We run drawing workshops and small exhibitions, and want a machine that draws large plots where visitors can watch.
We need a hanging drawing plotter: a pen hung in front of an upright board, on its own rolling easel.

1. Volume: 20 a year.
2. Paper: one upright A1 sheet (ISO 216, 594 x 841 mm), taped at its edges. The pen must reach all of it.
3. Pens: up to 15 mm across and 20 g. The first is a highlighter 13 mm across and 145 mm long, with a shoulder 22 mm behind its nib.
4. Line speed: 50 mm/s anywhere on the sheet. A line drawn twice must land within 0.5 mm.
5. Nib: pressed with no more than 0.5 N, and lifted at least 3 mm clear between lines.
6. Size: at most 1,600 mm high, 1,200 mm wide and 550 mm deep with a pen fitted. The wheels must stay within 450 mm front to back, however they are turned.
7. Mass: at most 20 kg.
8. Stability: indoors on hard floors. It must not tip when tilted 10 degrees forward or back.
9. Restart: after a power cut it finds its own position from anywhere on the sheet. A hand stop must halt all motion until somebody starts it again.
10. Supply: a 230 V socket, with only low voltage on the easel. Drawings come by USB from a computer.
11. Cost: materials and bought parts at most 350 euros each.
12. Making: we are a small workshop that works in plastics, wood and light metalwork. Our router table takes 600 x 1,250 mm, and one person assembles each machine with hand tools.

---

**What hangs where, and how hard it pulls**

The sheet sets the geometry. I place the two points where the lines leave the top 965 mm apart and 289 mm above the paper. If they were only as far apart as the sheet is wide, the far line would go slack at a bottom corner. With 965 mm it keeps 1.1 N.

The height matters at the top. With a carriage of about 0.48 kg (4.7 N), each line pulls 4.6 N at the sheet's top centre, where it stands 59 degrees from upright: 4.7 / (2 cos 59°). At half that height it would pull about 8 N.

**Belt and bottle, or cord and drum**

A cord on a drum is the obvious drive. The line's length changes by 1,030 mm over the sheet, from 343 to 1,373 mm. That is 26 turns at 40 mm a turn. Laid side by side, the turns of a 1 mm cord walk 26 mm across the drum. Stacked, they change its radius. Both distort the drawing.

A GT2 toothed belt on a 20-tooth pulley gives 40 mm a turn at every length. At sixteenth steps that is 200 x 16 / 40 = 80 steps/mm. Two rollers above the pulley wrap the belt half round it, on ten teeth.

The belt's other end must stay taut, so a counterweight hangs there. A 0.33 litre glass bottle of water costs far less than a turned weight and is trimmed by pouring. With its pulley block it weighs about 0.6 kg.

On a single fall the bottle would travel the full 1,030 mm. Starting with its axle 1,265 mm up and its base 252 mm lower, it would end 17 mm under the floor. In two falls it travels half as far, and over the sheet its base stays at least 474 mm up. Each fall then pulls 0.6 x 9.81 / 2 = 2.9 N.

**What the motors must give**

The motor holds only the difference between carriage and bottle, at most about 1.8 N. Drawing at 50 mm/s asks for no more than 50 mm/s from either belt, which is 75 rpm.

A NEMA 17 stepper, 34 mm long, is rated 0.28 N m with both phases at 0.84 A. Microstepped at 0.7 A it holds 0.28 x 0.7 / 0.84 / √2 = 0.165 N m. That is 26 N at the 6.37 mm pitch radius. I estimate 20 N at 75 rpm. No gearbox is needed, and heat is 0.7² x 5.8 = 2.8 W a motor.

**A board that leans**

On a plumb board nothing presses the nib, and a spring would push the carriage away. Leaning the board 5 degrees presses the whole carriage on the paper with 4.7 x sin 5° = 0.41 N, so the nib can't exceed 0.5 N.

The drives lean with the board while the falls hang plumb. The rollers and sheaves therefore have treads 7.4 mm wide for the 6 mm belt, and flared flanges.

The router can't take an 859 mm board, so there are two plywood panels, each 429 x 1,140 mm, joined by two beech battens and screwed from behind. At 12 mm they weigh about 8 kg. At 18 mm they would add 4 kg and break the mass limit.

**A carriage that points both belts at the pen**

Belts tied to two corners of a plate would turn the plate and shift the pen. Here each belt ends on an arm that turns on its own 6704 bearing round a brass sleeve. Both belt lines cross on the pen's axis.

A turned steel weight of 0.31 kg hangs below and keeps the carriage upright. It ends 187 mm under the pen, so the sheet starts 201 mm up the board.

The pen rides in an aluminium tube that slides in the sleeve. A 9 g servo moves it through a 6.5 mm crank and a 50 degree swing: 2 x 6.5 x sin 25° = 5.5 mm. Its rated 0.05 N m gives 7.7 N at the crank, against about 1 N needed.

Pen down, the carriage stands on the nib and two acetal tail glides. Pen up, a third glide above the pen touches, and the nib clears the paper by about 4 mm. The glides' 10 degree ramps rise 0.66 mm, more than the 0.45 mm of paper and tape.

**A stand that fits 450 mm of floor**

Bolted aluminium profile would be quick to build but costs more than tube. I weld the stand mostly from 15 mm square steel tube and keep slotted profile for the top rail, where drives and controller need adjusting.

Four equal feet need one saw setting. They splay 16 degrees, and with the castors turned outward the wheels span 407 mm. Within 450 mm each foot could grow by only 22 mm, which adds less than 2 degrees, so the balance comes mainly from mass: the rear stretcher is a 40 x 40 x 3 mm tube of 2.8 kg, low and behind the board. Counting the bottles and carriage at the rollers they hang from, I put the centre of mass about 640 mm up and 145 mm behind the front wheels' contact, which gives 13 degrees. Without the stretcher it would be about 9.

That doesn't guard it against a visitor who grabs the rail, where under 20 N tips it. So two 25 mm straps with cam buckles loop round the rail, 440 mm either side of its middle, and through eyes in the wall behind. I size them for 1,000 N, a visitor of 100 kg hanging on the rail's end. The nearer strap then takes 1,000 x (525 + 440) / 880 = 1,097 N, or about 550 N in each of its two plies, which are rated 1,250 N. Each eye must be at least 30 mm wide and its anchor must hold 1.5 kN, which calls for concrete or solid brick. The eyes stay in the wall and aren't drawn. Such a pull at mid-rail would still bend the rail: 1,000 x 880 / 4 gives 220 N m, or about 300 MPa on its section modulus of some 730 mm³, and 6063-T6 yields near 200 MPa. That is unsolved: it takes a stiffer rail or a third strap near the middle before release. The straps are drawn only until the slack is gone, because about 25 N would tip the easel back.

**How the pieces are made**

- **Steel tube** is sawn, drilled and welded in a jig, then painted. The long tubes' open ends are deburred; short tubes are tumbled.
- **Brackets, arms, forks, cleats, blocks and boxes** are printed in PETG, since 20 sets a year can't pay for a mould. Holes for belt pins are drilled after printing.
- **Metal takes the clamping at the rail and rollers.** Aluminium bushes carry the rail screws' preload past the plastic, and each roller's pillar has a spigot through the bracket.
- **Belt rollers, sheaves, bushes, pen tube, glides and pen seat** are turned.
- **Bought:** motors, servo, belts, pulleys, bearings, castors, Arduino Mega, driver modules, the driver board's other parts, adapter, bottles and wall straps.

**Finding its place and stopping**

End switches would mean driving the pen into a corner. Instead, an optical sensor under each bracket reads the back of the outer fall, painted white from the cleat to a mark. White means the span is longer than 860 mm and black that it is shorter, so each belt knows which way to run. Both end with the pen on the centre line, 619 mm up.

A cord switch drops a relay on the driver board, which stays off until the start button on the same board is pressed. The relay feeds the servo and opens a logic gate for the step pulses, so without it both stop. The motors keep their current. If the switch cut that too, only friction and the motors' own detent would hold the difference of up to 1.8 N, and the carriage could creep after a stop. Fuse and 5 V converter sit beside the relay.

**Leads**

The adapter lies on the floor, so only its 12 V and the 5 V of USB reach the easel. Motor and sensor leads run along the rail. The servo's lead goes down the board's left side and up to the carriage, with slack for the whole sheet.

**Building and servicing it**

Weld and paint the stand, then fit castors, rail and panels. The wall straps are slipped over the rail's ends before it is bolted on, and are opened at their buckles only to pass through the eyes. Each bracket gets its motor, pulley and sensor on the bench and is then bolted to the rail. The cleat goes on later because it covers one rail screw. Controller, carriage and counterweights follow. A motor leaves its bracket with its lead and grommet, through a slot.

**Check against the brief**

1. Volume: met, with no moulds.
2. Reach: met. Spans of 343 to 1,373 mm lie within the belts' 300 to 1,420.
3. Pens: met. The tube's bore is 15.5 mm; each make of pen needs its own seat.
4. Speed: met on estimated torque, 20 N against about 2 N. The 0.5 mm repeat is to be tested, because there is no encoder and a lost step stays unseen until the next homing.
5. Nib: met, at most 0.41 N pressed and about 4 mm lifted.
6. Size: met, at 1,412 x 1,073 x about 470 mm, with the wheels within 407.
7. Mass: not shown yet. I estimate 17.7 to 18.7 kg, too near 20 kg to rely on. The panels and the welded stand must be weighed first; if the total comes out over, the panels need a lighter plywood.
8. Tilt: to be tested; estimated 13 degrees forward and 16 back. The weak spot is height: a pull of under 20 N at the rail tips it. Roll it slowly by the uprights and park it against a wall. There it must be strapped back from the rail to anchors in the wall, with the two straps sized above for a visitor who grabs the rail, whose middle is still too weak for that; this limits where it can be shown. The buyer has yet to say whether such walls will do. If not, a barrier must keep visitors off the rail.
9. Homing and stop: to be tested, from the sheet's corners. The hand stop cuts the servo and the step pulses but leaves the motors their current, which holds 26 N at standstill. With the power off, only friction and the motors' own detent hold the difference of up to 1.8 N, so the carriage may creep during a power cut. Homing counts on a start on the sheet, so detent and friction must be measured against 1.8 x 6.37 = 11.5 N mm; if they fall short, the motors need brakes.
10. Supply and USB: met, with the 230 V adapter on the floor and only 12 V and 5 V on the easel.
11. Cost: not costed, so the materials and bought parts must be priced against the 350 euros before release. Water bottles, welded tube, printed pieces and direct drive serve it.
12. Making: met. Each panel fits the router table, and hand tools do the assembly.

design.py (build123d, millimetres) builds the pieces and their assembly, and ends with product, the parts list, where each made piece names the folder of its shop programs. Its other words: bodies: what moves as one, the first standing still; joins: how the copies of a body hold; joints: a tree, each at 0 in the pose drawn; loops: pins that close a linkage; couples: gears, screws, belts and cables; cables: drawn only; order: each copy with the way it comes from, and how far; show: about six seconds of the product at work; along: threaded on before the wire is fixed; yearly: how many are made in a year; spec: the ratings, loads, sizes and flows of such a product; drives: what moves each axis; tools: tool points with their payload. Part 1 of 3:

FILE: design.py
"""A hanging two-belt drawing plotter on a castor easel."""

import math

from build123d import *


SIDES = (-1, 1)
SIDE_NAME = {-1: "left", 1: "right"}
CUT = Mode.SUBTRACT
LEAD_IN = 0.3
PRINT_PLAY = 0.3
M3_CLEAR, M5_CLEAR, M6_CLEAR = 3.4, 5.5, 6.6
SMALL_PILOT, SMALL_CLEAR = 1.8, 2.4  # for ST2.2 tapping screws
PILOT, STEEL_PILOT, CLEAR, WIDE_CLEAR = 2.5, 2.8, 4, 5  # for 3.5 mm tapping and wood screws
NUT_H, NUT_FLATS, WASHER_T = {3: 2.4, 6: 5.2}, {3: 5.5, 6: 10}, 0.5
INSERT_HOLE, INSERT_L = {3: 4, 6: 8}, {3: 5, 6: 12.7}  # heat-set inserts
PLASTIC_GRIP = 0.08  # interference of a press fit in acetal
BORED_PLAY, DRILLED_PLAY, PRINTED_PLAY = 0.04, 0.1, 0.4  # room for the glue in a seat

# Stand: welded steel tube, with feet splayed in a V under each end of the cross tube
TUBE, TUBE_WALL = 15, 1.5
END_BREAK = 0.4  # at 45 degrees, inside and out, on the open ends of the long tubes and the rail; short tubes are tumbled
UPRIGHT_X, FOOT_X, UPRIGHT_HOLE = 330, 357, 9
SPLAY, FOOT_L, CASTOR_AT = 16, 197, 186
LEDGE_H, LEDGE_L = 20, 156
PAD, PAD_T, PAD_R = 32, 2, 3
CASTOR_H, WHEEL_D, WHEEL_W, TRAIL = 32, 25, 13, 12
CASTOR_YAW = {(-1, -1): 10, (1, -1): -130, (-1, 1): -90, (1, 1): -90}
CROSS_L, BACKREST_L = 2 * (FOOT_X + TUBE), 2 * UPRIGHT_X - TUBE
BACKREST_W, BACKREST_UP = 30, 1085
STRETCHER_L, STRETCHER_W, STRETCHER_WALL, STRETCHER_Y = 826, 40, 3, 280  # ties the rear feet, and keeps the mass low and behind the board
POST, POST_PILOT = 12, 3.3
FOOT_Z = CASTOR_H + PAD_T + TUBE / 2
FOOT_TOP = FOOT_Z + TUBE / 2
LEDGE_TOP = FOOT_TOP + LEDGE_H
LEDGE_FROM = TUBE / 2 / math.cos(math.radians(SPLAY))

# Board: two panels that stand on the ledges and lean on the backrest
LEAN = 5
SIN, COS = math.sin(math.radians(LEAN)), math.cos(math.radians(LEAN))
PANEL_W, PANEL_H, SEAM = 429, 1140, 1
PANEL_T, PANEL_HOLE_X, PANEL_HOLE_DEPTH = 12, 90, 9.5
BATTEN_L, BATTEN_W, BATTEN_T, BATTEN_UP, BATTEN_SINK = 700, 40, 16, (60, 570), 7
PANEL_X = (PANEL_W + SEAM) / 2
BOARD_SCREW_X = [s * PANEL_X + k * PANEL_HOLE_X for s in SIDES for k in SIDES]
BOARD_Z = LEDGE_TOP + PANEL_T * SIN
EASEL = Pos(0, 0, BOARD_Z) * Rot(90 - LEAN, 0, 0)  # x to the right, y up the board, z out of its face
UPRIGHT = Rot(90, 0, 0)  # the same axes, plumb
CLIP_W, CLIP_T, CLIP_R, CLIP_FOOT, CLIP_LEG, CLIP_HOLE = 14, 1.5, 1.5, 15, 27, 7
PAPER_W, PAPER_H, PAPER_T, PAPER_UP = 594, 841, 0.3, 201  # ISO 216 A1
TAPE_L, TAPE_W, TAPE_T = 62, 19, 0.15
TAPE_TOP, TAPE_BOTTOM, TAPE_LEFT, TAPE_RIGHT = (-288, 0, 288), (-31, 31, 265), (209, 470, 645, 823), (420, 614, 847)

# Rail: 20 series profile, slot 6, for M5 slot nuts
RAIL, RAIL_L, RAIL_R, RAIL_CORE = 20, 1050, 1.5, 4.2
SLOT_OPEN, SLOT_LIP, SLOT_W, SLOT_SIDE, SLOT_DEPTH, SLOT_FLOOR = 6.2, 1.8, 11, 3.4, 6.1, 5.6
RAIL_Y, RAIL_Z = 114, 1331
RAIL_FRONT, RAIL_BACK, RAIL_TOP, RAIL_UNDER = RAIL_Y - RAIL / 2, RAIL_Y + RAIL / 2, RAIL_Z + RAIL / 2, RAIL_Z - RAIL / 2
UPRIGHT_Y = RAIL_BACK + TUBE / 2
UPRIGHT_L = RAIL_TOP - FOOT_TOP - TUBE
POST_Y = RAIL_BACK + POST / 2
POST_Z = BOARD_Z + (BACKREST_UP + TUBE / 2 - POST_Y * SIN) / COS
POST_L = RAIL_TOP - POST_Z
ANGLE_W, ANGLE_DROP, ANGLE_T, ANGLE_HOLE = 20, 30, 3, 22
CLIP_Y = ((LEDGE_TOP + CLIP_R + CLIP_T - BOARD_Z) * SIN - CLIP_R - CLIP_T) / COS - CLIP_FOOT
CLIP_AT = (UPRIGHT_Y - CLIP_Y - CLIP_HOLE) / math.cos(math.radians(SPLAY))
CLIP_X = FOOT_X + CLIP_AT * math.sin(math.radians(SPLAY))
BUSH_D, BUSH_L, BUSH_FLANGE_D, BUSH_FLANGE_T, BUSH_BORE = 10, 3.6, 13, 1, 5.3  # takes a rail screw's preload past the plastic
TIE_X, TIE_W, TIE_T, TIE_HEAD, TIE_TAIL, TIE_STUB = (-405, 96, 291), 3.6, 1.2, 5, 62, 6
HANGING_TIE_X, HANGING_TAIL = 364, 80
CORE_D, BUNDLE_D, LEAD_D = 1, 2.2, 4
WALL_STRAP_X, WALL_STRAP_W, WALL_STRAP_T, WALL_STRAP_REACH, WALL_EYE_D = 440, 25, 1.5, 205, 10  # between upright and bracket, clear of the leads

# Drives. Origin on the motor's axis in the bracket's face; x runs outboard on the right side.
DRIVE_X, DRIVE_UP, DRIVE_OUT = 496, 1300, 14
NEMA, NEMA_HOLES, NEMA_PILOT, SHAFT_D, SHAFT_L, SHAFT_FLAT = 42.3, 31, 22, 5, 24, 2  # NEMA 17
MOTOR_L, FRONT_CAP, REAR_CAP, ROTOR_D, MOTOR_THREAD = 34, 8, 9, 22, 4.5
PLATE_T, PLATE_IN, PLATE_OUT, PLATE_TOP, PLATE_BOTTOM, PLATE_R = 5, -23, 33, 46, -27, 4
HOOD_DEPTH, HOOD_WALL, MOTOR_ROOM, SADDLE_DEPTH = 40, 3, 21.6, 28  # bay and saddle
SHOULDER_IN, SHOULDER_BOTTOM = -35, 20
TAB_IN, TAB_OUT, TAB_BOTTOM, TAB_SCREW_X = -11, 29, -47, (-2.5, 20.5)
GROMMET_D, GROMMET_BORE, GROMMET_UP, GROMMET_BACK, LEAD_SLOT = 5.5, 3, 26.5, 34, 4
BELT_PITCH, BELT_W, BELT_T, BELT_BACK, BELT_OUT = 2, 6, 1.4, 0.4, 14  # GT2 belt, its pitch line 0.4 under its back
PULLEY_TEETH, PULLEY_OD, PULLEY_GROOVE_R, PULLEY_GROOVE_DEPTH = 20, 12.22, 0.6, 0.75  # GT2 pulley
PULLEY_D, PULLEY_L, PULLEY_HUB, PULLEY_FACE = 16, 16, 7.4, 7.2
PULLEY_OUT = BELT_OUT - PULLEY_HUB - PULLEY_FACE / 2
LOOP_PIN_D, LOOP_ROOM, LOOP_TAPER, LOOP_SLOT = 3, 6.3, 5, 2.2  # a belt's end goes round a pin, and meshes with itself in the slot
ROLLER_D, ROLLER_ROOT, ROLLER_X, ROLLER_UP = 18, 13, 13.5, 31
SHEAVE_D, SHEAVE_ROOT = 23, 20
WHEEL_T, TREAD_W, FLANGE_FLARE, SHOULDER_D, BARB_D, BARB_L, MOUTH_D = 10, 7.4, 0.5, 8, 9.6, 1.1, 10.4  # rollers and sheaves
BEARING_BORE, BEARING_D, BEARING_W = 3, 10, 4  # 623
BEARING_SUNK, SEAT_DEPTH = (WHEEL_T - BEARING_W) / 2, (WHEEL_T + BEARING_W) / 2
ROLLER_SEAT, SHEAVE_SEAT = BEARING_D + BORED_PLAY, BEARING_D - PLASTIC_GRIP
ROLLER_BORE = ((ROLLER_SEAT + 2 * LEAD_IN, 0), (ROLLER_SEAT, LEAD_IN), (ROLLER_SEAT, SEAT_DEPTH))  # diameter and depth
SHEAVE_BORE = ((MOUTH_D, 0), (MOUTH_D, BEARING_SUNK - BARB_L), (BARB_D, BEARING_SUNK - 0.7), (BARB_D, BEARING_SUNK - 0.5), (SHEAVE_SEAT, BEARING_SUNK), (SHEAVE_SEAT, SEAT_DEPTH))
ROLLER_R, SHEAVE_R = ROLLER_ROOT / 2 + BELT_BACK, SHEAVE_ROOT / 2 + BELT_BACK  # to the belt's pitch line
FALL_X = ROLLER_X + ROLLER_R - SHEAVE_R
SPACER_D, SPACER_BORE, RING_L = 5, 3.2, 3
PILLAR_D, PILLAR_NOSE_L, PILLAR_L, SPIGOT_D, SPIGOT_HOLE = 10, 4, BELT_OUT - BEARING_W / 2, 4.95, 5
CLEAT_X, CLEAT_W, CLEAT_TOP, CLEAT_BOTTOM, CLEAT_T, CLEAT_WALL, CLEAT_PIN_UP = FALL_X - SHEAVE_R, 13, -33, -53, 14, 2.4, -38
CLEAT_EAR, CLEAT_EAR_T, PEG_D, PEG_L, PEG_UP = 7, 3, 3, 2, -42
PCB_T = 1.6
SENSOR_L, SENSOR_W, SENSOR_UP, SENSOR_GAP, SENSOR_NOSE, SENSOR_SOCKET_AT = 32, 14, -58, 2.5, 4, 24
SENSOR_HEAD, SENSOR_HOLES = (5.8, 10.2, 7), ((11, -4), (11, 4))  # TCRT5000
SENSOR_X = ROLLER_X + ROLLER_ROOT / 2 - SENSOR_GAP - SENSOR_HEAD[2] - PCB_T
SENSOR_OUT = BELT_OUT - (ROLLER_UP - SENSOR_UP) * SIN / COS
DRIVE = {s: EASEL * Pos(s * DRIVE_X, DRIVE_UP, DRIVE_OUT) for s in SIDES}
RAIL_IN_DRIVE = DRIVE[1].inverse() * Pos(DRIVE_X, RAIL_FRONT, RAIL_Z) * UPRIGHT

# Gondola. Origin on the pen's axis, in the ring's face toward the paper.
PEN_X, PEN_UP = -117, 389
RING_D, RING_BORE, RING_T, SPOKE_W, EDGE = 46, 39, 3, 3, 0.6
# It leans on the nib and two tail glides, or with the pen raised on all three glides, and hangs free to follow the paper.
GLIDE_D, GLIDE_FLAT, GLIDE_H, GLIDE_RAMP, GLIDE_STEM, GLIDE_STEM_L, GLIDE_BOSS_D = 9, 1.5, 1.2, 10, 3, 3, 7  # the ramp rides over tape and the sheet's edge
TOP_GLIDE, TAIL_GLIDES, NIB_PROUD = (0, 21), ((-11, -86), (11, -86)), 1.5  # the nib stands proud of the top glide
GLIDE_GRIP = 0.05  # interference of its stem in the printed piece
GLIDE_RISE = (GLIDE_D - GLIDE_FLAT) / 2 * math.tan(math.radians(GLIDE_RAMP))
RING_OUT = PAPER_T + NIB_PROUD + GLIDE_H
HUB_D, HUB_H, HUB_STEP_D, HUB_STEP_H = 26, 17, 23.5, 19.5
SPINE_W, SPINE_T, SPINE_L = 20, 5, 77
GUIDE_D, GUIDE_L, GUIDE_AT, GUIDE_FROM, GUIDE_BOSS_D, GUIDE_BOSS_H = 3, 35, (10, -24), 3.5, 9, 14
PIVOT_BORE, PIVOT_D, PIVOT_W, SHIM_D, SHIM_BORE, SHIM_T = 20, 27, 4, 22, 20.1, 1  # 6704 bearings
ARM_OUT = HUB_STEP_H + 1.5 * SHIM_T + PIVOT_W
SLEEVE_D, SLEEVE_BORE, SLEEVE_FROM, SLEEVE_TO = 19.98, 17.5, 1, 38
RETAINER_BORE, RETAINER_D, RETAINER_T, RETAINER_GROOVE = 19.3, 22.6, 0.65, 0.8  # spiral ring for a 20 mm shaft
RETAINER_OUT = ARM_OUT + SHIM_T / 2 + PIVOT_W
ARM_RING_D, ARM_T, ARM_W, ARM_L, ARM_LIP_D = 33, 6, 6, 103, 25
FORK_W, FORK_FROM, FORK_TO, FORK_PIN, FORK_HALF, FORK_BACK, FORK_SCREW = 10, 95, 120, 107, 5, 9, 99
LINK_W, LINK_T, LINK_L = 34, 4, 52
LINK_BOSS_H, YOKE_H, YOKE_X, YOKE_Y = 10, 18, (-5, 7), (-25, -19)  # close to the pen, so that its tube cannot cock in the sleeve
COLLAR_D, COLLAR_H, COLLAR_SCREW_R = 33, 10, 14.3
PEN_TUBE_D, PEN_TUBE_BORE, PEN_TUBE_L, PEN_HEAD_D, PEN_HEAD_H = 17.44, 15.5, 41, 24, 8  # pens to 15 mm
PEN_LIP_D, PEN_LIP_L, PEN_SEAT_D, PEN_SEAT_BORE, PEN_SEAT_MOUTH = 13.5, 2, 15.44, 11.5, 14.4
PEN_D, PEN_L, PEN_NOSE_L, PEN_SCREW_ANGLES, COLLAR_SCREW_ANGLES = 13, 145, 22, (90, 210, 330), (30, 150, 270)
PEN_SEAT_OUT = SLEEVE_TO + LINK_T - PEN_TUBE_L + PEN_LIP_L
PEN_SEAT_L = PEN_NOSE_L - NIB_PROUD - GLIDE_H - PEN_SEAT_OUT + (PEN_SEAT_MOUTH - PEN_D) / 2
BOX_W, BOX_TOP, BOX_BOTTOM, BOX_DEPTH, BOX_R, BOX_SCREW_DOWN, BOX_SINK = 34, -53, -95, 44, 10, 71, 3.5
BOX_STEP, LEAD_ROOM_X, LEAD_WINDOW_AT, LEAD_WINDOW = 36, (-15.4, -4.4), (-8.4, -79), (8, 4)
SERVO_W, SERVO_L, SERVO_H, SERVO_NOSE, SERVO_TABS, SERVO_HOLES = 12, 22.6, 22.5, 5.9, 32.4, 28  # 9 g servo
SERVO_TAB_Z, SERVO_TAB_T, SERVO_CROWN, HORN_TOP, HORN_T = 15.9, 2.5, 26.7, 30.7, 2
SERVO_OUT, SERVO_LEAD_Z, HORN_PLAY = 27, 4, 1
SERVO_X, SERVO_UP = SERVO_NOSE - SERVO_L / 2, YOKE_Y[0] - HORN_PLAY - HORN_TOP
CRANK_R, CRANK_SWING, PIN_D, CRANK_PIN_L = 6.5, 50, 2, 8
LIFT = 2 * CRANK_R * math.sin(math.radians(CRANK_SWING / 2))
CRANK_X, CRANK_OUT = SERVO_X + CRANK_R * math.cos(math.radians(CRANK_SWING / 2)), SERVO_OUT - LIFT / 2
WEIGHT_D, WEIGHT_L, WEIGHT_OUT, WEIGHT_EDGE, WEIGHT_THREAD, WEIGHT_HOLE, STUD_L, STUD_IN = 25, 82, 13, 1, 14, 18, 35, 12.5
GONDOLA = EASEL * Pos(PEN_X, PEN_UP, RING_OUT)

# Belts: one strand to the gondola and two falls at the bottle, which travels half the span's change
SPAN_MIN, SPAN_MAX, FALLS = 300, 1420, 2
EXIT_X, EXIT_UP = DRIVE_X - ROLLER_X, DRIVE_UP + ROLLER_UP
TURN_MM = PULLEY_TEETH * BELT_PITCH
# A belt's back is painted white from the cleat to the mark that faces its sensor at HOME_SPAN. A sensor thus reads white at every longer span and black
# at every shorter one. Homing runs both belts toward their marks at one speed, and ends in the sheet's middle from any start on it
HOME_SPAN = 860
HOME_UP = EXIT_UP - math.sqrt(HOME_SPAN ** 2 + ROLLER_R ** 2 - EXIT_X ** 2)


def span(side, x, up):
    """The belt's length from its exit roller to a pen at x, up."""
    return math.sqrt((side * EXIT_X - x) ** 2 + (EXIT_UP - up) ** 2 - ROLLER_R ** 2)


def arm_angle(side, x, up):
    """How far that arm leans from upright, anticlockwise."""
    return math.degrees(math.atan2(x - side * EXIT_X, EXIT_UP - up) + side * math.atan2(ROLLER_R, span(side, x, up)))


SPAN = {s: span(s, PEN_X, PEN_UP) for s in SIDES}
ARM = {s: GONDOLA * Pos(0, 0, ARM_OUT) * Rot(0, 0, arm_angle(s, PEN_X, PEN_UP)) for s in SIDES}

# Counterweights. Origin on the sheave's axle.
BLOCK_D, BLOCK_CENTRE, BLOCK_BOTTOM, BLOCK_NECK, BLOCK_TOP = 30, -9, -20, 17, 18
BLOCK_FLOOR, CHEEK_T, CHEEK_RECESS, CHEEK_LEAD_IN, SHEAVE_PLAY = 11, 4.5, 1, 1, 0.5
BLOCK_GAP = WHEEL_T + 2 * SHEAVE_PLAY
STRAP_W, STRAP_BOTTOM, STRAP_TOP, STRAP_T = 12, -9, 31, 3
STRAP_IN = BLOCK_GAP / 2 + CHEEK_T - CHEEK_RECESS
STRAP_OUT = STRAP_IN + STRAP_T
AXLE_BUSH_L, AXLE_FLANGE_D, AXLE_FLANGE_T = STRAP_OUT - BEARING_W / 2, 7, 0.6
BLOCK_HIGHEST = 1265  # of the axle, at the longest span
BOTTLE_D, BOTTLE_H, GLASS, NECK_D, CAP_D, CAP_H, CAP_T, WATER_H = 61, 228, 3, 28, 31, 20, 1.5, 150
SHOULDER_Z, NECK_Z, NECK_BASE_D, LABEL_Z, BAND_Z, LABEL_T = 108, 152, 38, (34, 102), (168, 186, 208), 0.2
FALL_Y = (DRIVE[1] * Pos(0, ROLLER_UP, BELT_OUT)).position.Y
BLOCK = {s: Pos(s * (DRIVE_X + FALL_X), FALL_Y, BLOCK_HIGHEST - (SPAN_MAX - SPAN[s]) / FALLS) * UPRIGHT for s in SIDES}
CAP = {s: BLOCK[s] * Pos(0, BLOCK_BOTTOM - RING_L, 0) * Rot(-90, 0, 0) for s in SIDES}
BOTTLE = {s: CAP[s] * Pos(0, 0, -CAP_T - BOTTLE_H) for s in SIDES}

# Controller: an Arduino Mega 2560, USB to the right, under a driver shield
MOUNT_W, MOUNT_T, MOUNT_TOP, MOUNT_EAR_X, MOUNT_EAR_D = 98, 5, 65, 39, 20
MOUNT_BOSS_D, MOUNT_BOSS_H, MOUNT_WINDOWS = 6.4, 3, ((-31, 39, 20, 26), (12, 39, 36, 26))
MEGA_W, MEGA_H, MEGA_UP, PITCH, MEGA_ROW, HEADER_H, PIN_BAR_H = 101.6, 53.3, 37, 2.54, 24.13, 8.5, 5
MEGA_HOLES = ((36.83, 24.13), (35.56, -24.13), (-15.24, -8.89), (-45.72, 24.13))  # Mega 2560 pattern
MEGA_ROWS_8 = ((13.97, MEGA_ROW), (-8.89, MEGA_ROW), (-3.81, -MEGA_ROW), (-31.75, MEGA_ROW), (-26.67, -MEGA_ROW))
MEGA_ROW_10, MEGA_END_ROW, USB_AT = (20.57, -MEGA_ROW), (-44.45, -2.54), (57, -11.4)
SHIELD_H, SHIELD_R, SHIELD_UP = 60, 2, 3
DRIVER_AT, DRIVER_ROWS = {-1: (-15, 17.5), 1: (7, 17.5)}, 12.7
MOTOR_SOCKET_AT = {-1: (-15, 4), 1: (7, 4)}
SMALL_SOCKET_AT = {"left": (-42, -13), "right": (-42, -22), "servo": (-42, 16)}
TERMINAL_AT, TERMINAL_PITCH, XH_PITCH, XH_H = (41, 17), 5.08, 2.5, 7
RELAY_AT, GATE_AT, CONVERTER_AT, FUSE_AT, START_AT = (-20, -10), (-20, -22), (0, -10), (22, -10), (42, -20)
MOUNT = Pos(0, RAIL_FRONT, RAIL_Z) * UPRIGHT
MEGA = MOUNT * Pos(0, MEGA_UP, MOUNT_T + MOUNT_BOSS_H)
SHIELD = MEGA * Pos(0, SHIELD_UP, PCB_T + HEADER_H + PIN_BAR_H)
ADAPTER_L, ADAPTER_W, ADAPTER_H = 115, 50, 31
ADAPTER = Pos(120, 215, 0)
MAINS_PLUG_AT, USB_A_AT = (-110, 235, 0), (290, 215, 0)
STOP_AT, COUPLING_AT, EXTENSION_AT = (226, RAIL_Y, RAIL_TOP), (143, 136, 1318), (-234, -28, 66)


def slab(x, y, z, mode=Mode.ADD):
    """A box between three pairs of bounds."""
    with Locations((sum(x) / 2, sum(y) / 2, sum(z) / 2)):
        Box(abs(x[1] - x[0]), abs(y[1] - y[0]), abs(z[1] - z[0]), mode=mode)


def rod(d, z, at=(0, 0), mode=Mode.ADD):
    """A cylinder between two heights."""
    with Locations((*at, sum(z) / 2)):
        Cylinder(d / 2, abs(z[1] - z[0]), mode=mode)


def across(width, middle=0):
    return middle - width / 2, middle + width / 2


def half_section(*points):
    """Radius and height, to revolve about Z."""
    with BuildSketch(Plane.XZ) as section:
        Polygon(*points, align=None)
    return section.sketch


def tube_section(plane, w, h, wall=TUBE_WALL):
    """Its corners' radius is its wall."""
    with BuildSketch(plane) as section:
        RectangleRounded(w, h, wall)
        Rectangle(w - 2 * wall, h - 2 * wall, mode=CUT)
    return section.sketch


def break_ends(*ends):
    """Takes the saw's burr and the sharp corner off every edge of these faces."""
    chamfer([edge for end in ends for edge in end.edges()], END_BREAK)


def hexagon(flats, z):
    with BuildSketch(Plane.XY.offset(z)) as section:
        RegularPolygon(flats / 2, 6, major_radius=False)
    return section.sketch


def loop_section(plane, behind, ahead):
    """The room for a belt's end: round a pin at the origin, and doubled in the slot toward +Y."""
    half = [(LOOP_ROOM / 2, -behind), (LOOP_ROOM / 2, LOOP_PIN_D / 2), (LOOP_SLOT / 2, LOOP_TAPER), (LOOP_SLOT / 2, ahead)]
    with BuildSketch(plane) as section:
        Polygon(*half, *[(-x, y) for x, y in half[::-1]], align=None)
    return section.sketch


def bush_seat(x, height):
    """For a rail bush, in a wall that lies on z = 0."""
    rod(BUSH_D + PRINT_PLAY, (0, height), (x, 0), CUT)
    rod(BUSH_FLANGE_D + 2 * PRINT_PLAY, (BUSH_L, height), (x, 0), CUT)


ALONG_X, ALONG_Y, FLIP = Rot(0, 90, 0), Rot(-90, 0, 0), Rot(180, 0, 0)  # where each turns +Z: +X, +Y, -Z


# ---- Stand and board

def splayed_tube(length, height, hole_d, hole_at):
    with BuildPart() as tube:
        extrude(tube_section(Plane.YZ.offset(-TUBE), TUBE, height), length + TUBE)
        split(bisect_by=Plane.YZ.rotated((0, 0, -SPLAY)))
        rod(hole_d, across(height), (hole_at, 0), CUT)
    return tube.part


def make_foot():
    return splayed_tube(FOOT_L, TUBE, M6_CLEAR, CASTOR_AT)


def make_ledge():
    return splayed_tube(LEDGE_L, LEDGE_H, STEEL_PILOT, CLIP_AT - LEDGE_FROM)


def make_upright():
    with BuildPart() as upright:
        extrude(tube_section(Plane.XY, TUBE, TUBE), UPRIGHT_L)
        break_ends(upright.faces().sort_by(Axis.Z)[-1])
        with Locations(Pos(0, 0, UPRIGHT_L - RAIL / 2) * ALONG_Y):
            rod(M5_CLEAR, across(TUBE), mode=CUT)
            rod(UPRIGHT_HOLE, (0, TUBE / 2), mode=CUT)  # lets the screw's head through to the front wall
    return upright.part


def make_cross_tube():
    with BuildPart() as tube:
        extrude(tube_section(Plane.YZ, TUBE, TUBE), CROSS_L / 2, both=True)
        break_ends(*tube.faces().filter_by(Plane.YZ))
    return tube.part


def make_stretcher():
    with BuildPart() as stretcher:
        extrude(tube_section(Plane.YZ, STRETCHER_W, STRETCHER_W, STRETCHER_WALL), STRETCHER_L / 2, both=True)
        break_ends(*stretcher.faces().filter_by(Plane.YZ))
    return stretcher.part


def make_backrest():
    with BuildPart() as backrest:
        extrude(tube_section(Plane.YZ, TUBE, BACKREST_W), BACKREST_L / 2, both=True)
        for x in BOARD_SCREW_X:
            rod(WIDE_CLEAR, across(BACKREST_W), (x, 0), CUT)
    return backrest.part


def make_centre_post():
    with BuildPart() as post:
        extrude(tube_section(Plane.XY.offset(-POST), POST, POST), POST_L + POST)
        split(bisect_by=Plane.XY.rotated((-LEAN, 0, 0)))
        with Locations(Pos(0, 0, POST_L - RAIL - ANGLE_HOLE) * ALONG_Y):
            rod(POST_PILOT, (-POST / 2, 0), mode=CUT)
    return post.part


def make_castor_pad():
    with BuildPart() as pad:
        with BuildSketch():
            RectangleRounded(PAD, PAD, PAD_R)
            Circle(M6_CLEAR / 2, mode=CUT)
        extrude(amount=PAD_T)
    return pad.part


def make_board_clip():
    with BuildPart() as clip:
        with BuildSketch(Plane.XZ):
            with BuildLine():
                foot = Line((0, CLIP_T / 2), (CLIP_FOOT, CLIP_T / 2))
                bend = JernArc(foot @ 1, (1, 0), CLIP_R + CLIP_T / 2, 90 - LEAN)
                PolarLine(bend @ 1, CLIP_LEG, 90 - LEAN)
            trace(line_width=CLIP_T)
        extrude(amount=CLIP_W / 2, both=True)
        rod(CLEAR, (0, CLIP_T), (CLIP_HOLE, 0), CUT)
    return clip.part


def make_panel():
    with BuildPart() as panel:
        slab(across(PANEL_W), (0, PANEL_H), (-PANEL_T, 0))
        for s in SIDES:
            for up in (*BATTEN_UP, BACKREST_UP):
                rod(PILOT, (-PANEL_T, PANEL_HOLE_DEPTH - PANEL_T), (s * PANEL_HOLE_X, up), CUT)
    return panel.part


def make_batten():
    with BuildPart() as batten:
        slab(across(BATTEN_L), across(BATTEN_W), (0, BATTEN_T))
        with Locations(*[(x, 0, BATTEN_T) for x in BOARD_SCREW_X]):
            CounterSinkHole(CLEAR / 2, BATTEN_SINK / 2, counter_sink_angle=90)
    return batten.part


def rail_section():
    top = RAIL / 2
    half = [(SLOT_OPEN / 2, top), (SLOT_OPEN / 2, top - SLOT_LIP), (SLOT_W / 2, top - SLOT_LIP),
            (SLOT_W / 2, top - SLOT_SIDE), (SLOT_FLOOR / 2, top - SLOT_DEPTH)]
    with BuildSketch() as section:
        RectangleRounded(RAIL, RAIL, RAIL_R)
        Circle(RAIL_CORE / 2, mode=CUT)
        with PolarLocations(0, 4):
            Polygon(*half[::-1], *[(-x, y) for x, y in half], align=None, mode=CUT)
    return section.sketch


def make_rail():
    with BuildPart() as rail:
        extrude(Plane.YZ * rail_section(), RAIL_L / 2, both=True)
        break_ends(*rail.faces().filter_by(Plane.YZ))
    return rail.part


def make_rail_angle():
    with BuildPart() as angle:
        slab(across(ANGLE_W), (0, RAIL), (0, ANGLE_T))
        slab(across(ANGLE_W), (0, ANGLE_T), (0, ANGLE_DROP))
        rod(M5_CLEAR, (0, ANGLE_T), (0, RAIL / 2), CUT)
        with Locations(Pos(0, 0, ANGLE_HOLE) * ALONG_Y):
            rod(M5_CLEAR, (0, ANGLE_T), mode=CUT)  # wide, for the weldment's tolerance
    return angle.part


def make_rail_bush():
    with BuildPart() as bush:
        rod(BUSH_D, (0, BUSH_L))
        chamfer(bush.edges().sort_by(Axis.Z)[0], LEAD_IN)
        rod(BUSH_FLANGE_D, (BUSH_L, BUSH_L + BUSH_FLANGE_T))
        rod(BUSH_BORE, (0, BUSH_L + BUSH_FLANGE_T), mode=CUT)
    return bush.part


# ---- Drives

def drive_bracket(side):
    with BuildPart() as bracket:
        with BuildSketch():
            with Locations(((PLATE_IN + PLATE_OUT) / 2, (PLATE_TOP + PLATE_BOTTOM) / 2)):
                RectangleRounded(PLATE_OUT - PLATE_IN, PLATE_TOP - PLATE_BOTTOM, PLATE_R)
        extrude(amount=-HOOD_DEPTH)
        with BuildSketch():
            with Locations((SHOULDER_IN / 2, (PLATE_TOP + SHOULDER_BOTTOM) / 2)):
                RectangleRounded(-SHOULDER_IN, PLATE_TOP - SHOULDER_BOTTOM, PLATE_R)
        extrude(amount=-PLATE_T)
        # motor bay, open inboard, and the hood above it
        slab((PLATE_IN, TAB_OUT), across(2 * MOTOR_ROOM), (-HOOD_DEPTH, -PLATE_T), CUT)
        slab((PLATE_IN + HOOD_WALL, TAB_OUT), (MOTOR_ROOM, PLATE_TOP - HOOD_WALL), (-HOOD_DEPTH, -PLATE_T), CUT)
        slab((PLATE_IN, TAB_OUT), (PLATE_BOTTOM, 0), (-HOOD_DEPTH, -SADDLE_DEPTH), CUT)
        with Locations(Pos(PLATE_IN, GROMMET_UP, -GROMMET_BACK) * ALONG_X):
            rod(GROMMET_D, (0, HOOD_WALL), mode=CUT)
        slab((PLATE_IN, PLATE_IN + HOOD_WALL), across(LEAD_SLOT, GROMMET_UP), (-HOOD_DEPTH, -GROMMET_BACK), CUT)  # lead and grommet leave with the motor
        slab((PLATE_IN, PLATE_IN + HOOD_WALL), (MOTOR_ROOM, GROMMET_UP), (-HOOD_DEPTH, -GROMMET_BACK - LEAD_SLOT / 2), CUT)
        # tab down the rail's front, and the tongue for the home sensor
        slab((TAB_IN, TAB_OUT), (TAB_BOTTOM, -MOTOR_ROOM), (-2 * PLATE_T, 0))
        slab((SENSOR_X - PLATE_T, SENSOR_X), (SENSOR_UP - SENSOR_W / 2, TAB_BOTTOM), (-2 * PLATE_T, 0))
        with Locations(*[Pos(SENSOR_X, SENSOR_UP + y, SENSOR_OUT - x) * ALONG_X for x, y in SENSOR_HOLES]):
            rod(SMALL_PILOT, (-PLATE_T, 0), mode=CUT)
        # the seat on the plumb rail sets the face parallel to the board
        with Locations(RAIL_IN_DRIVE):
            slab((PLATE_IN - 1, TAB_OUT), (-RAIL, RAIL / 2), (-HOOD_DEPTH, 0), CUT)
            for x in TAB_SCREW_X:
                bush_seat(x, 2 * PLATE_T)
        # NEMA 17 face
        rod(NEMA_PILOT + 2 * PRINT_PLAY, (-PLATE_T, 0), mode=CUT)
        with Locations(Pos(0, 0, -PLATE_T)):
            Cone(NEMA_PILOT / 2 + PRINT_PLAY + 0.5, NEMA_PILOT / 2 + PRINT_PLAY, 0.5, align=(Align.CENTER, Align.CENTER, Align.MIN), mode=CUT)
        with GridLocations(NEMA_HOLES, NEMA_HOLES, 2, 2):
            rod(M3_CLEAR, (-PLATE_T, 0), mode=CUT)
        for s in SIDES:
            rod(SPIGOT_HOLE, (-PLATE_T, 0), (s * ROLLER_X, ROLLER_UP), CUT)
        rod(PEG_D + PRINT_PLAY, (-PEG_L - 0.4, 0), (FALL_X, PEG_UP), CUT)
        rod(INSERT_HOLE[3], (-2 * PLATE_T, 0), (FALL_X, CLEAT_TOP), CUT)
        if side < 0:
            mirror(about=Plane.YZ, mode=Mode.REPLACE)
    return bracket.part


def make_left_bracket():
    return drive_bracket(-1)


def make_right_bracket():
    return drive_bracket(1)


def flanged_wheel(d, root, bore):
    """A guide roller or sheave for the belt's back, with the seat for a 623 bearing. Its flared flanges lead the belt from the leaning drive into the plumb falls."""
    top, tread = WHEEL_T / 2, TREAD_W / 2
    with BuildPart() as wheel:
        revolve(half_section((SHOULDER_D / 2, -top), (d / 2, -top), (d / 2, -tread - FLANGE_FLARE), (root / 2, -tread), (root / 2, tread), (d / 2, tread + FLANGE_FLARE),
                             (d / 2, top - LEAD_IN), (d / 2 - LEAD_IN, top), *[(size / 2, top - depth) for size, depth in bore], (SHOULDER_D / 2, top - SEAT_DEPTH)))
    return wheel.part


def make_roller():
    return flanged_wheel(ROLLER_D, ROLLER_ROOT, ROLLER_BORE)


def make_sheave():
    return flanged_wheel(SHEAVE_D, SHEAVE_ROOT, SHEAVE_BORE)


def make_pillar():
    """Its nose bears on a bearing's inner ring only. Its spigot goes through the bracket, so that the axle clamps metal on metal."""
    with BuildPart() as pillar:
        rod(SPIGOT_D, (-PLATE_T, 0))
        chamfer(pillar.edges().sort_by(Axis.Z)[0], LEAD_IN)
        rod(PILLAR_D, (0, PILLAR_L - PILLAR_NOSE_L))
        rod(SPACER_D, (0, PILLAR_L))
        rod(SPACER_BORE, (-PLATE_T, PILLAR_L), mode=CUT)
    return pillar.part


def belt_cleat(side):
    """Holds the belt's dead end."""
    with BuildPart() as cleat:
        with BuildSketch():
            with Locations((CLEAT_X, (CLEAT_TOP + CLEAT_BOTTOM) / 2)):
                RectangleRounded(CLEAT_W, CLEAT_TOP - CLEAT_BOTTOM, 1)
        extrude(amount=CLEAT_T)
        slab((CLEAT_X, FALL_X), (PEG_UP, CLEAT_TOP), (0, CLEAT_EAR_T))
        with BuildSketch():
            with Locations((FALL_X, (CLEAT_TOP + PEG_UP) / 2)):
                SlotCenterToCenter(CLEAT_TOP - PEG_UP, CLEAT_EAR, rotation=90)
        extrude(amount=CLEAT_EAR_T)
        rod(PEG_D, (-PEG_L, 0), (FALL_X, PEG_UP))
        rod(M3_CLEAR, (0, CLEAT_EAR_T), (FALL_X, CLEAT_TOP), CUT)
        downward = Plane((CLEAT_X, CLEAT_PIN_UP, CLEAT_WALL), x_dir=(-1, 0, 0), z_dir=(0, 0, 1))
        extrude(loop_section(downward, CLEAT_TOP - CLEAT_PIN_UP, CLEAT_PIN_UP - CLEAT_BOTTOM), CLEAT_T - 2 * CLEAT_WALL, mode=CUT)
        rod(LOOP_PIN_D + DRILLED_PLAY, (0, CLEAT_T), (CLEAT_X, CLEAT_PIN_UP), CUT)
        if side < 0:
            mirror(about=Plane.YZ, mode=Mode.REPLACE)
    return cleat.part


def make_left_cleat():
    return belt_cleat(-1)


def make_right_cleat():
    return belt_cleat(1)


# ---- Counterweights

def make_block():
    outside, gap = BLOCK_GAP / 2 + CHEEK_T, BLOCK_GAP / 2
    with BuildPart() as block:
        with BuildSketch():
            with Locations((0, BLOCK_CENTRE)):
                Circle(BLOCK_D / 2)
            with Locations((0, BLOCK_TOP / 2)):
                RectangleRounded(BLOCK_NECK, BLOCK_TOP, 3)
        extrude(amount=outside, both=True)
        slab(across(BLOCK_D), (BLOCK_BOTTOM - BLOCK_D, BLOCK_BOTTOM), (-outside, outside), CUT)
        # the gap has a lead-in, and a cradle that lines the sheave up with the axle's hole and keeps the belt on it
        half = [(BLOCK_BOTTOM + BLOCK_FLOOR, gap), (BLOCK_TOP - 2 * CHEEK_LEAD_IN, gap), (BLOCK_TOP, gap + CHEEK_LEAD_IN)]
        with BuildSketch(Plane.YZ):
            Polygon(*[(y, -z) for y, z in half], *half[::-1], align=None)
        extrude(amount=BLOCK_D / 2, both=True, mode=CUT)
        rod(SHEAVE_D + 2 * SHEAVE_PLAY, (-gap, gap), mode=CUT)
        for s in SIDES:
            slab(across(STRAP_W + 2 * PRINT_PLAY), (STRAP_BOTTOM, BLOCK_TOP), (s * (STRAP_IN - PRINT_PLAY / 2), s * outside), CUT)
        rod(SPACER_D + PRINT_PLAY, (-outside, outside), mode=CUT)
        with Locations(ALONG_Y):
            rod(INSERT_HOLE[3], (BLOCK_BOTTOM, BLOCK_BOTTOM + INSERT_L[3] + 1), mode=CUT)
    return block.part


def make_strap():
    with BuildPart() as strap:
        slab(across(STRAP_W), (STRAP_BOTTOM, STRAP_TOP), across(2 * STRAP_OUT))
        fillet(strap.edges().filter_by(Axis.X).group_by(Axis.Y)[-1], STRAP_T)
        slab(across(STRAP_W), (STRAP_BOTTOM, STRAP_TOP - STRAP_T), across(2 * STRAP_IN), CUT)
        chamfer(strap.edges().filter_by(Axis.X).group_by(Axis.Y)[0].sort_by(Axis.Z)[1:3], CHEEK_LEAD_IN)
        rod(SPACER_D + PRINT_PLAY, across(2 * STRAP_OUT), mode=CUT)
    return strap.part


def make_axle_bush():
    """Goes through strap and cheek, and bears on the bearing's inner ring."""
    with BuildPart() as bush:
        rod(SPACER_D, (0, AXLE_BUSH_L))
        chamfer(bush.edges().sort_by(Axis.Z)[0], LEAD_IN)
        rod(AXLE_FLANGE_D, (AXLE_BUSH_L, AXLE_BUSH_L + AXLE_FLANGE_T))
        rod(SPACER_BORE, (0, AXLE_BUSH_L + AXLE_FLANGE_T), mode=CUT)
    return bush.part


def make_spacer():
    with BuildPart() as spacer:
        rod(SPACER_D, (0, RING_L))
        rod(SPACER_BORE, (0, RING_L), mode=CUT)
    return spacer.part


# ---- Gondola

def make_face_ring():
    with BuildPart() as ring:
        with BuildSketch():
            Circle(RING_D / 2)
            Circle(RING_BORE / 2, mode=CUT)
            with PolarLocations(RING_BORE / 4, 2, start_angle=0):
                Rectangle(RING_BORE / 2 + 1, SPOKE_W)
        extrude(amount=RING_T)
        chamfer(ring.faces().sort_by(Axis.Z)[0].outer_wire().edges(), EDGE)
        rod(GLIDE_BOSS_D, (0, RING_T), TOP_GLIDE)
        rod(GLIDE_STEM, (0, RING_T), TOP_GLIDE, CUT)
        slab(across(SPINE_W), (-SPINE_L, 0), (0, SPINE_T))
        rod(HUB_D, (0, HUB_H))
        rod(HUB_STEP_D, (0, HUB_STEP_H))
        rod(GUIDE_BOSS_D, (0, GUIDE_BOSS_H), GUIDE_AT)
        rod(PIVOT_BORE + PRINT_PLAY, (0, HUB_STEP_H), mode=CUT)
        with Locations(Pos(0, 0, HUB_STEP_H) * FLIP):
            Cone(PIVOT_BORE / 2 + 0.5, PIVOT_BORE / 2, 0.5, align=(Align.CENTER, Align.CENTER, Align.MIN), mode=CUT)
        rod(GUIDE_D + DRILLED_PLAY, (GUIDE_FROM, GUIDE_BOSS_H), GUIDE_AT, CUT)
        rod(INSERT_HOLE[3], (0, SPINE_T), (0, -BOX_SCREW_DOWN), CUT)
    return ring.part


def make_glide():
    """Z = 0 is its shoulder."""
    stem = (GLIDE_STEM + GLIDE_GRIP) / 2
    with BuildPart() as glide:
        revolve(half_section((0, -GLIDE_H), (GLIDE_FLAT / 2, -GLIDE_H), (GLIDE_D / 2, GLIDE_RISE - GLIDE_H), (GLIDE_D / 2, 0), (stem, 0), (stem, GLIDE_STEM_L - LEAD_IN),
                             (stem - LEAD_IN, GLIDE_STEM_L), (0, GLIDE_STEM_L)))
    return glide.part


def make_sleeve():
    """The pen tube slides in it, lightly greased."""
    with BuildPart() as sleeve:
        rod(SLEEVE_D, (SLEEVE_FROM, SLEEVE_TO))
        chamfer(sleeve.edges().sort_by(Axis.Z)[-1], LEAD_IN)
        rod(SLEEVE_D, (RETAINER_OUT, RETAINER_OUT + RETAINER_GROOVE), mode=CUT)
        rod(RETAINER_BORE, (SLEEVE_FROM, SLEEVE_TO))
        rod(SLEEVE_BORE, (SLEEVE_FROM, SLEEVE_TO), mode=CUT)
    return sleeve.part


def make_shim():
    with BuildPart() as shim:
        rod(SHIM_D, (0, SHIM_T))
        rod(SHIM_BORE, (0, SHIM_T), mode=CUT)
    return shim.part


def make_arm():
    """Z = 0 is the belts' plane; the left arm is the same piece turned over."""
    near, seat = SHIM_T / 2, (PIVOT_D + PRINTED_PLAY) / 2
    with BuildPart() as arm:
        with BuildSketch(Plane.XY.offset(near)) as outline:
            Circle(ARM_RING_D / 2)
            Rectangle(ARM_W, ARM_L, align=(Align.CENTER, Align.MIN))
            fillet([v for v in outline.vertices() if abs(abs(v.X) - ARM_W / 2) < 0.01 and v.Y < ARM_RING_D], ARM_W)
        extrude(amount=ARM_T)
        revolve(half_section((0, near), (seat + LEAD_IN, near), (seat, near + LEAD_IN), (seat, near + PIVOT_W),
                             (ARM_LIP_D / 2, near + PIVOT_W), (ARM_LIP_D / 2, near + ARM_T), (0, near + ARM_T)), mode=CUT)
        rod(SMALL_PILOT, (near, near + ARM_T), (0, FORK_SCREW), CUT)
    return arm.part


def make_fork():
    """Holds the belt's end on the arm's axis. The belt is looped through it before the pin and the arm go in."""
    with BuildPart() as fork:
        slab(across(FORK_W), (FORK_FROM, FORK_TO), (-FORK_HALF, FORK_HALF))
        fillet(fork.edges().filter_by(Axis.Z).group_by(Axis.Y)[-1], 2)
        with BuildSketch(Plane.YZ):
            Polygon((FORK_FROM, FORK_HALF), (ARM_L + 2, FORK_HALF), (ARM_L + 2, FORK_BACK - 1), (ARM_L + 1, FORK_BACK), (FORK_FROM, FORK_BACK), align=None)
        extrude(amount=FORK_W / 2, both=True)
        extrude(loop_section(Plane((0, FORK_PIN, 0)), FORK_PIN - FORK_FROM, FORK_TO - FORK_PIN), BELT_W / 2 + PRINT_PLAY, both=True, mode=CUT)
        slab(across(ARM_W + PRINT_PLAY), (FORK_FROM, ARM_L), (0, SHIM_T / 2 + ARM_T), CUT)
        rod(LOOP_PIN_D + DRILLED_PLAY, (-FORK_HALF, FORK_HALF), (0, FORK_PIN), CUT)
        rod(SMALL_CLEAR, (0, FORK_BACK), (0, FORK_SCREW), CUT)
    return fork.part


def make_link():
    """Carries the pen tube; the servo's crank pin runs in its yoke. Z = 0 rests on the sleeve's end."""
    slot = CRANK_OUT - SLEEVE_TO
    with BuildPart() as link:
        with BuildSketch():
            Circle(LINK_W / 2)
            Rectangle(LINK_W, LINK_L, align=(Align.CENTER, Align.MAX))
        extrude(amount=LINK_T)
        rod(GUIDE_BOSS_D, (-LINK_BOSS_H, 0), GUIDE_AT)
        slab(YOKE_X, YOKE_Y, (-YOKE_H, 0))
        with BuildSketch(Plane.XZ.offset(-YOKE_Y[0])):
            with Locations((CRANK_X + 0.3, slot)):
                SlotOverall(2.5 * PIN_D, PIN_D + PRINT_PLAY)
        extrude(amount=YOKE_Y[0] - YOKE_Y[1], mode=CUT)
        rod(SLEEVE_BORE + PRINT_PLAY, (0, LINK_T), mode=CUT)
        rod(GUIDE_D + 2 * PRINT_PLAY, (-LINK_BOSS_H, LINK_T / 2), GUIDE_AT, CUT)
        with Locations(*[Rot(0, 0, a) for a in COLLAR_SCREW_ANGLES]):
            rod(SMALL_CLEAR, (0, LINK_T), (COLLAR_SCREW_R, 0), CUT)
    return link.part


def make_pen_tube():
    """The two lower pen screws are set once and locked, as a vee; the upper one clamps the pen."""
    bore, r, head, lip = PEN_TUBE_BORE / 2, PEN_TUBE_D / 2, PEN_HEAD_D / 2, PEN_LIP_L - PEN_TUBE_L
    with BuildPart() as tube:
        revolve(half_section((PEN_LIP_D / 2, -PEN_TUBE_L), (r - LEAD_IN, -PEN_TUBE_L), (r, LEAD_IN - PEN_TUBE_L), (r, 0), (head, 0), (head, PEN_HEAD_H),
                             (bore + LEAD_IN, PEN_HEAD_H), (bore, PEN_HEAD_H - LEAD_IN), (bore, lip), (PEN_LIP_D / 2, lip)))
        with Locations(*[Rot(0, 0, a) * Pos(0, 0, PEN_HEAD_H / 2) * ALONG_X for a in PEN_SCREW_ANGLES]):
            rod(3, (0, head), mode=CUT)  # M3
    return tube.part


def make_pen_seat():
    """The pen's shoulder stops in its cone, which centres the nib and sets how far it stands out. Another make of pen takes a seat of its own."""
    bore, r, mouth = PEN_SEAT_BORE / 2, PEN_SEAT_D / 2, PEN_SEAT_MOUTH / 2
    with BuildPart() as seat:
        revolve(half_section((bore, 0), (r - LEAD_IN, 0), (r, LEAD_IN), (r, PEN_SEAT_L), (mouth, PEN_SEAT_L), (bore, PEN_SEAT_L - mouth + bore)))
    return seat.part


def make_collar():
    with BuildPart() as collar:
        rod(COLLAR_D, (0, COLLAR_H))
        chamfer(collar.edges().sort_by(Axis.Z)[-1], 1)
        rod(PEN_HEAD_D + PRINT_PLAY, (0, PEN_HEAD_H), mode=CUT)
        rod(PEN_TUBE_BORE + PRINT_PLAY, (0, COLLAR_H), mode=CUT)
        with Locations(*[Rot(0, 0, a) * Pos(0, 0, PEN_HEAD_H / 2) * ALONG_X for a in PEN_SCREW_ANGLES]):
            rod(M3_CLEAR, (0, COLLAR_D / 2), mode=CUT)
        with Locations(*[Rot(0, 0, a) for a in COLLAR_SCREW_ANGLES]):
            rod(SMALL_PILOT, (0, PEN_HEAD_H - 1), (COLLAR_SCREW_R, 0), CUT)
    return collar.part


def make_servo_box():
    ledge, (window_x, window_y) = SERVO_UP + SERVO_TAB_Z, LEAD_WINDOW_AT
    pocket = (-NIB_PROUD, SERVO_OUT + SERVO_W / 2 + PRINT_PLAY)
    with BuildPart() as box:
        slab(across(BOX_W), (BOX_BOTTOM, ledge), (-NIB_PROUD, BOX_DEPTH))
        fillet(box.edges().filter_by(Axis.Z).group_by(Axis.Y)[0], BOX_R)
        chamfer([edge for face in box.faces().filter_by(Plane.XY) for edge in face.edges()], EDGE)
        slab(across(BOX_W), (BOX_TOP, ledge), (BOX_STEP, BOX_DEPTH), CUT)
        slab(across(SPINE_W + PRINT_PLAY), (-SPINE_L, ledge), (-NIB_PROUD, SPINE_T), CUT)
        # the 9 g servo drops in from behind with its lead on: pocket and lead's room are open that way, and the window passes the plug
        slab(across(SERVO_L + 2 * PRINT_PLAY), (SERVO_UP - PRINT_PLAY, ledge), pocket, CUT)
        slab(LEAD_ROOM_X, (window_y - LEAD_WINDOW[1] / 2, SERVO_UP + SERVO_LEAD_Z + 2 * CORE_D), pocket, CUT)
        slab(across(LEAD_WINDOW[0], window_x), across(LEAD_WINDOW[1], window_y), (SERVO_OUT, BOX_DEPTH), CUT)
        with Locations(*[Pos(s * SERVO_HOLES / 2, ledge, SERVO_OUT) * ALONG_Y for s in SIDES]):
            rod(SMALL_PILOT, (-8, 0), mode=CUT)
        with Locations((0, -BOX_SCREW_DOWN, BOX_DEPTH)):
            CounterBoreHole(M3_CLEAR / 2, 3, BOX_SINK)
        for place in TAIL_GLIDES:
            rod(GLIDE_STEM, (-NIB_PROUD, GLIDE_STEM_L + 1 - NIB_PROUD), place, CUT)
        with Locations(Pos(0, BOX_BOTTOM, WEIGHT_OUT) * ALONG_Y):
            rod(INSERT_HOLE[6], (0, INSERT_L[6] + 2), mode=CUT)
            Cone(INSERT_HOLE[6] / 2 + 0.5, INSERT_HOLE[6] / 2, 0.5, align=(Align.CENTER, Align.CENTER, Align.MIN), mode=CUT)
    return box.part


def make_weight():
    r = WEIGHT_D / 2
    with BuildPart() as weight:
        revolve(half_section((0, -WEIGHT_L), (r - WEIGHT_EDGE, -WEIGHT_L), (r, WEIGHT_EDGE - WEIGHT_L), (r, -WEIGHT_EDGE), (r - WEIGHT_EDGE, 0), (3, 0),
                             (3, -WEIGHT_THREAD), (2.5, -WEIGHT_THREAD), (2.5, 1.5 - WEIGHT_HOLE), (0, -WEIGHT_HOLE)))  # M6
    return weight.part


# ---- Controller

def make_controller_mount():
    with BuildPart() as mount:
        with BuildSketch():
            with Locations((0, (MOUNT_TOP + RAIL / 2) / 2)):
                RectangleRounded(MOUNT_W, MOUNT_TOP - RAIL / 2, 3)
            with Locations(*[(s * MOUNT_EAR_X, MOUNT_EAR_D / 2) for s in SIDES]):
                SlotOverall(2 * MOUNT_EAR_D, MOUNT_EAR_D, rotation=90)
            for x, y, w, h in MOUNT_WINDOWS:
                with Locations((x, y)):
                    RectangleRounded(w, h, 3, mode=CUT)
        extrude(amount=MOUNT_T)
        for x, y in MEGA_HOLES:
            rod(MOUNT_BOSS_D, (0, MOUNT_T + MOUNT_BOSS_H), (x, MEGA_UP + y))
            rod(SMALL_PILOT, (1.5, MOUNT_T + MOUNT_BOSS_H), (x, MEGA_UP + y), CUT)
        for s in SIDES:
            bush_seat(s * MOUNT_EAR_X, MOUNT_T)
    return mount.part


def make_shield():
    with BuildPart() as shield:
        with BuildSketch():
            RectangleRounded(MEGA_W, SHIELD_H, SHIELD_R)
        extrude(amount=PCB_T)
    return shield.part


# ---- Standard fasteners and bearings

def make_cap_screw(d, length):
    head, key = {3: (5.5, 2.5), 5: (8.5, 4)}[d]
    with BuildPart() as screw:
        revolve(half_section((0, -length), (0.38 * d, -length), (d / 2, 0.12 * d - length), (d / 2, 0), (head / 2, 0), (head / 2, 0.9 * d), (0.45 * head, d), (0, d)))
        extrude(hexagon(key, d), -0.55 * d, mode=CUT)
    return screw.part

def make_button_screw(d, length):
    head, high, key = 1.9 * d, 0.55 * d, {3: 2, 5: 3}[d]
    with BuildPart() as screw:
        with BuildSketch(Plane.XZ):
            with BuildLine():
                rim = Polyline((0.22 * head, high), (0, high), (0, -length), (0.38 * d, -length), (d / 2, 0.12 * d - length), (d / 2, 0), (head / 2, 0), (head / 2, 0.15 * high))
                RadiusArc(rim @ 0, rim @ 1, head / 2)
            make_face()
        revolve()
        extrude(hexagon(key, high), -0.7 * high, mode=CUT)
    return screw.part


def make_tapping_screw(d, length):
    head, high = 1.9 * d, 0.83 * d
    with BuildPart() as screw:
        revolve(half_section((0, -length), (0.1 * d, -length), (d / 2, 0.8 * d - length), (d / 2, 0), (head / 2, 0), (head / 2, 0.58 * high), (0.34 * head, high), (0, high)))
        with PolarLocations(0, 2, angular_range=180):
            slab(across(0.55 * head), across(0.12 * head), (0.45 * high, high), CUT)
    return screw.part


def make_wood_screw(d, length):
    with BuildPart() as screw:
        revolve(half_section((0, -length), (0.15, -length), (d / 2, 1.2 * d - length), (d / 2, -d / 2), (d, 0), (0, 0)))
        with PolarLocations(0, 2, angular_range=180):
            slab(across(d), across(0.25 * d), (-0.4 * d, 0), CUT)
    return screw.part


def make_set_screw(d, length):
    with BuildPart() as screw:
        revolve(half_section((0, -length), (0.38 * d, -length), (d / 2, 0.12 * d - length), (d / 2, 0), (0, 0)))
        extrude(hexagon(d / 2, 0), -d / 2, mode=CUT)
    return screw.part


def make_nut(d, locking=False):
    with BuildPart() as nut:
        extrude(hexagon(NUT_FLATS[d], 0), NUT_H[d])
        if locking:
            rod(0.94 * NUT_FLATS[d], (0, d + 1))
        rod(d, (0, d + 1), mode=CUT)
    return nut.part


def make_ring(bore, d, z):
    """Washers, heat-set inserts and inner rings."""
    with BuildPart() as ring:
        rod(d, z)
        rod(bore, z, mode=CUT)
    return ring.part


def make_pin(d, z):
    """Dowels and threaded rod."""
    with BuildPart() as pin:
        rod(d, z)
        chamfer(pin.edges().filter_by(GeomType.CIRCLE), d / 10)
    return pin.part


def make_crank_pin():
    with BuildPart() as pin:
        add(make_pin(PIN_D, (0, CRANK_PIN_L)))
        slab(across(PIN_D), across(0.3), (CRANK_PIN_L - 0.8, CRANK_PIN_L), CUT)
    return pin.part


def make_outer_ring(bore, land, d, width):
    """With its balls and shields."""
    with BuildPart() as ring:
        rod(d, (0, width))
        rod(bore, (0, width), mode=CUT)
        rod(land, (0, 0.3), mode=CUT)
        rod(land, (width - 0.3, width), mode=CUT)
    return ring.part


def make_pivot_inner_ring():
    with BuildPart() as ring:
        rod(22.3, (0, PIVOT_W))
        rod(22.3, across(1.62, PIVOT_W / 2), mode=CUT)  # raceway
        rod(21.6, (0, PIVOT_W))
        rod(PIVOT_BORE, (0, PIVOT_W), mode=CUT)
    return ring.part


def make_pivot_outer_ring():
    with BuildPart() as ring:
        add(make_outer_ring(22.32, 25, PIVOT_D, PIVOT_W))
        rod(23, across(1.6, PIVOT_W / 2))  # the row of balls
        rod(21.62, (0, PIVOT_W), mode=CUT)
    return ring.part


def make_slot_nut():
    """Z = 0 is the rail's face; the slot runs along X."""
    half = [(2.9, -0.8), (2.9, -SLOT_LIP), (4.8, -SLOT_LIP), (4.8, -3.6), (3.7, -4.8)]
    with BuildPart() as nut:
        with BuildSketch(Plane.YZ):
            Polygon(*half[::-1], *[(-y, z) for y, z in half], align=None)
        extrude(amount=5, both=True)
        rod(5, (-5, 0), mode=CUT)
    return nut.part


# ---- Bought units

def motor_outline(z, corner):
    with BuildSketch(Plane.XY.offset(z)) as outline:
        Rectangle(NEMA, NEMA)
        chamfer(outline.vertices(), corner)
    return outline.sketch


def make_motor_front_cap():
    with BuildPart() as cap:
        extrude(motor_outline(0, 4), -FRONT_CAP)
        rod(NEMA_PILOT, (0, 2))
        rod(35, (-FRONT_CAP, -4), mode=CUT)
        rod(16, (-4, 1), mode=CUT)
        rod(8, (1, 2), mode=CUT)
        with GridLocations(NEMA_HOLES, NEMA_HOLES, 2, 2):
            rod(3, (-MOTOR_THREAD, 0), mode=CUT)
    return cap.part


def make_motor_rear_cap():
    with BuildPart() as cap:
        extrude(motor_outline(-MOTOR_L, 4), REAR_CAP)
        rod(35, (5 - MOTOR_L, REAR_CAP - MOTOR_L), mode=CUT)
        rod(16, (0.8 - MOTOR_L, REAR_CAP - MOTOR_L), mode=CUT)
        rod(8, (-MOTOR_L, 1 - MOTOR_L), mode=CUT)
        slab(across(8), (NEMA / 2, GROMMET_UP + 2.5), across(7, PLATE_T - GROMMET_BACK))  # lead exit
        with GridLocations(NEMA_HOLES, NEMA_HOLES, 2, 2):  # tie screws
            rod(6, (-MOTOR_L, 2.5 - MOTOR_L), mode=CUT)
            rod(5.2, (0.4 - MOTOR_L, 2.5 - MOTOR_L))
    return cap.part


def stator_section():
    with BuildSketch(Plane.XY.offset(-FRONT_CAP)) as section:
        Rectangle(NEMA, NEMA)
        chamfer(section.vertices(), 6)
        Circle(17.5, mode=CUT)
        Circle(ROTOR_D / 2 + 1.4)
        with PolarLocations(15, 8):
            Rectangle(7, 3.5)
        with PolarLocations(ROTOR_D / 2 + 0.5, 8, start_angle=22.5):
            Rectangle(3, 2, mode=CUT)
        Circle(ROTOR_D / 2 + 0.15, mode=CUT)
    return section.sketch


def make_motor_stator():
    with BuildPart() as stator:
        extrude(stator_section(), FRONT_CAP + REAR_CAP - MOTOR_L)
    return stator.part


def make_motor_coils():
    stack = (REAR_CAP - MOTOR_L, -FRONT_CAP)
    with BuildPart() as coils:
        with PolarLocations(14.7, 8):
            slab(across(4), across(8), (stack[0] - 2.5, stack[1] + 2.5))
            slab(across(4), across(3.5), stack, CUT)
        revolve(half_section((13.5, stack[0] - 3.5), (16, stack[0] - 3.5), (16, stack[0] - 2.5), (13.5, stack[0] - 2.5)))
    return coils.part


def make_motor_rotor():
    with BuildPart() as rotor:
        rod(SHAFT_D, (1 - MOTOR_L, SHAFT_L))
        rod(8, (5.8 - MOTOR_L, -4))
        rod(ROTOR_D, (REAR_CAP - MOTOR_L, -FRONT_CAP))
        slab((SHAFT_FLAT, SHAFT_D), across(SHAFT_D), (5, SHAFT_L), CUT)
    return rotor.part


def make_grommet():
    with BuildPart() as grommet:
        revolve(half_section((GROMMET_BORE / 2, -HOOD_WALL - 2), (2.5, -HOOD_WALL - 2), (GROMMET_D / 2 + 0.7, -HOOD_WALL), (GROMMET_D / 2, -HOOD_WALL), (GROMMET_D / 2, 0),
                             (4, 0), (4, 2), (2.4, 7), (GROMMET_BORE / 2, 7)))
    return grommet.part
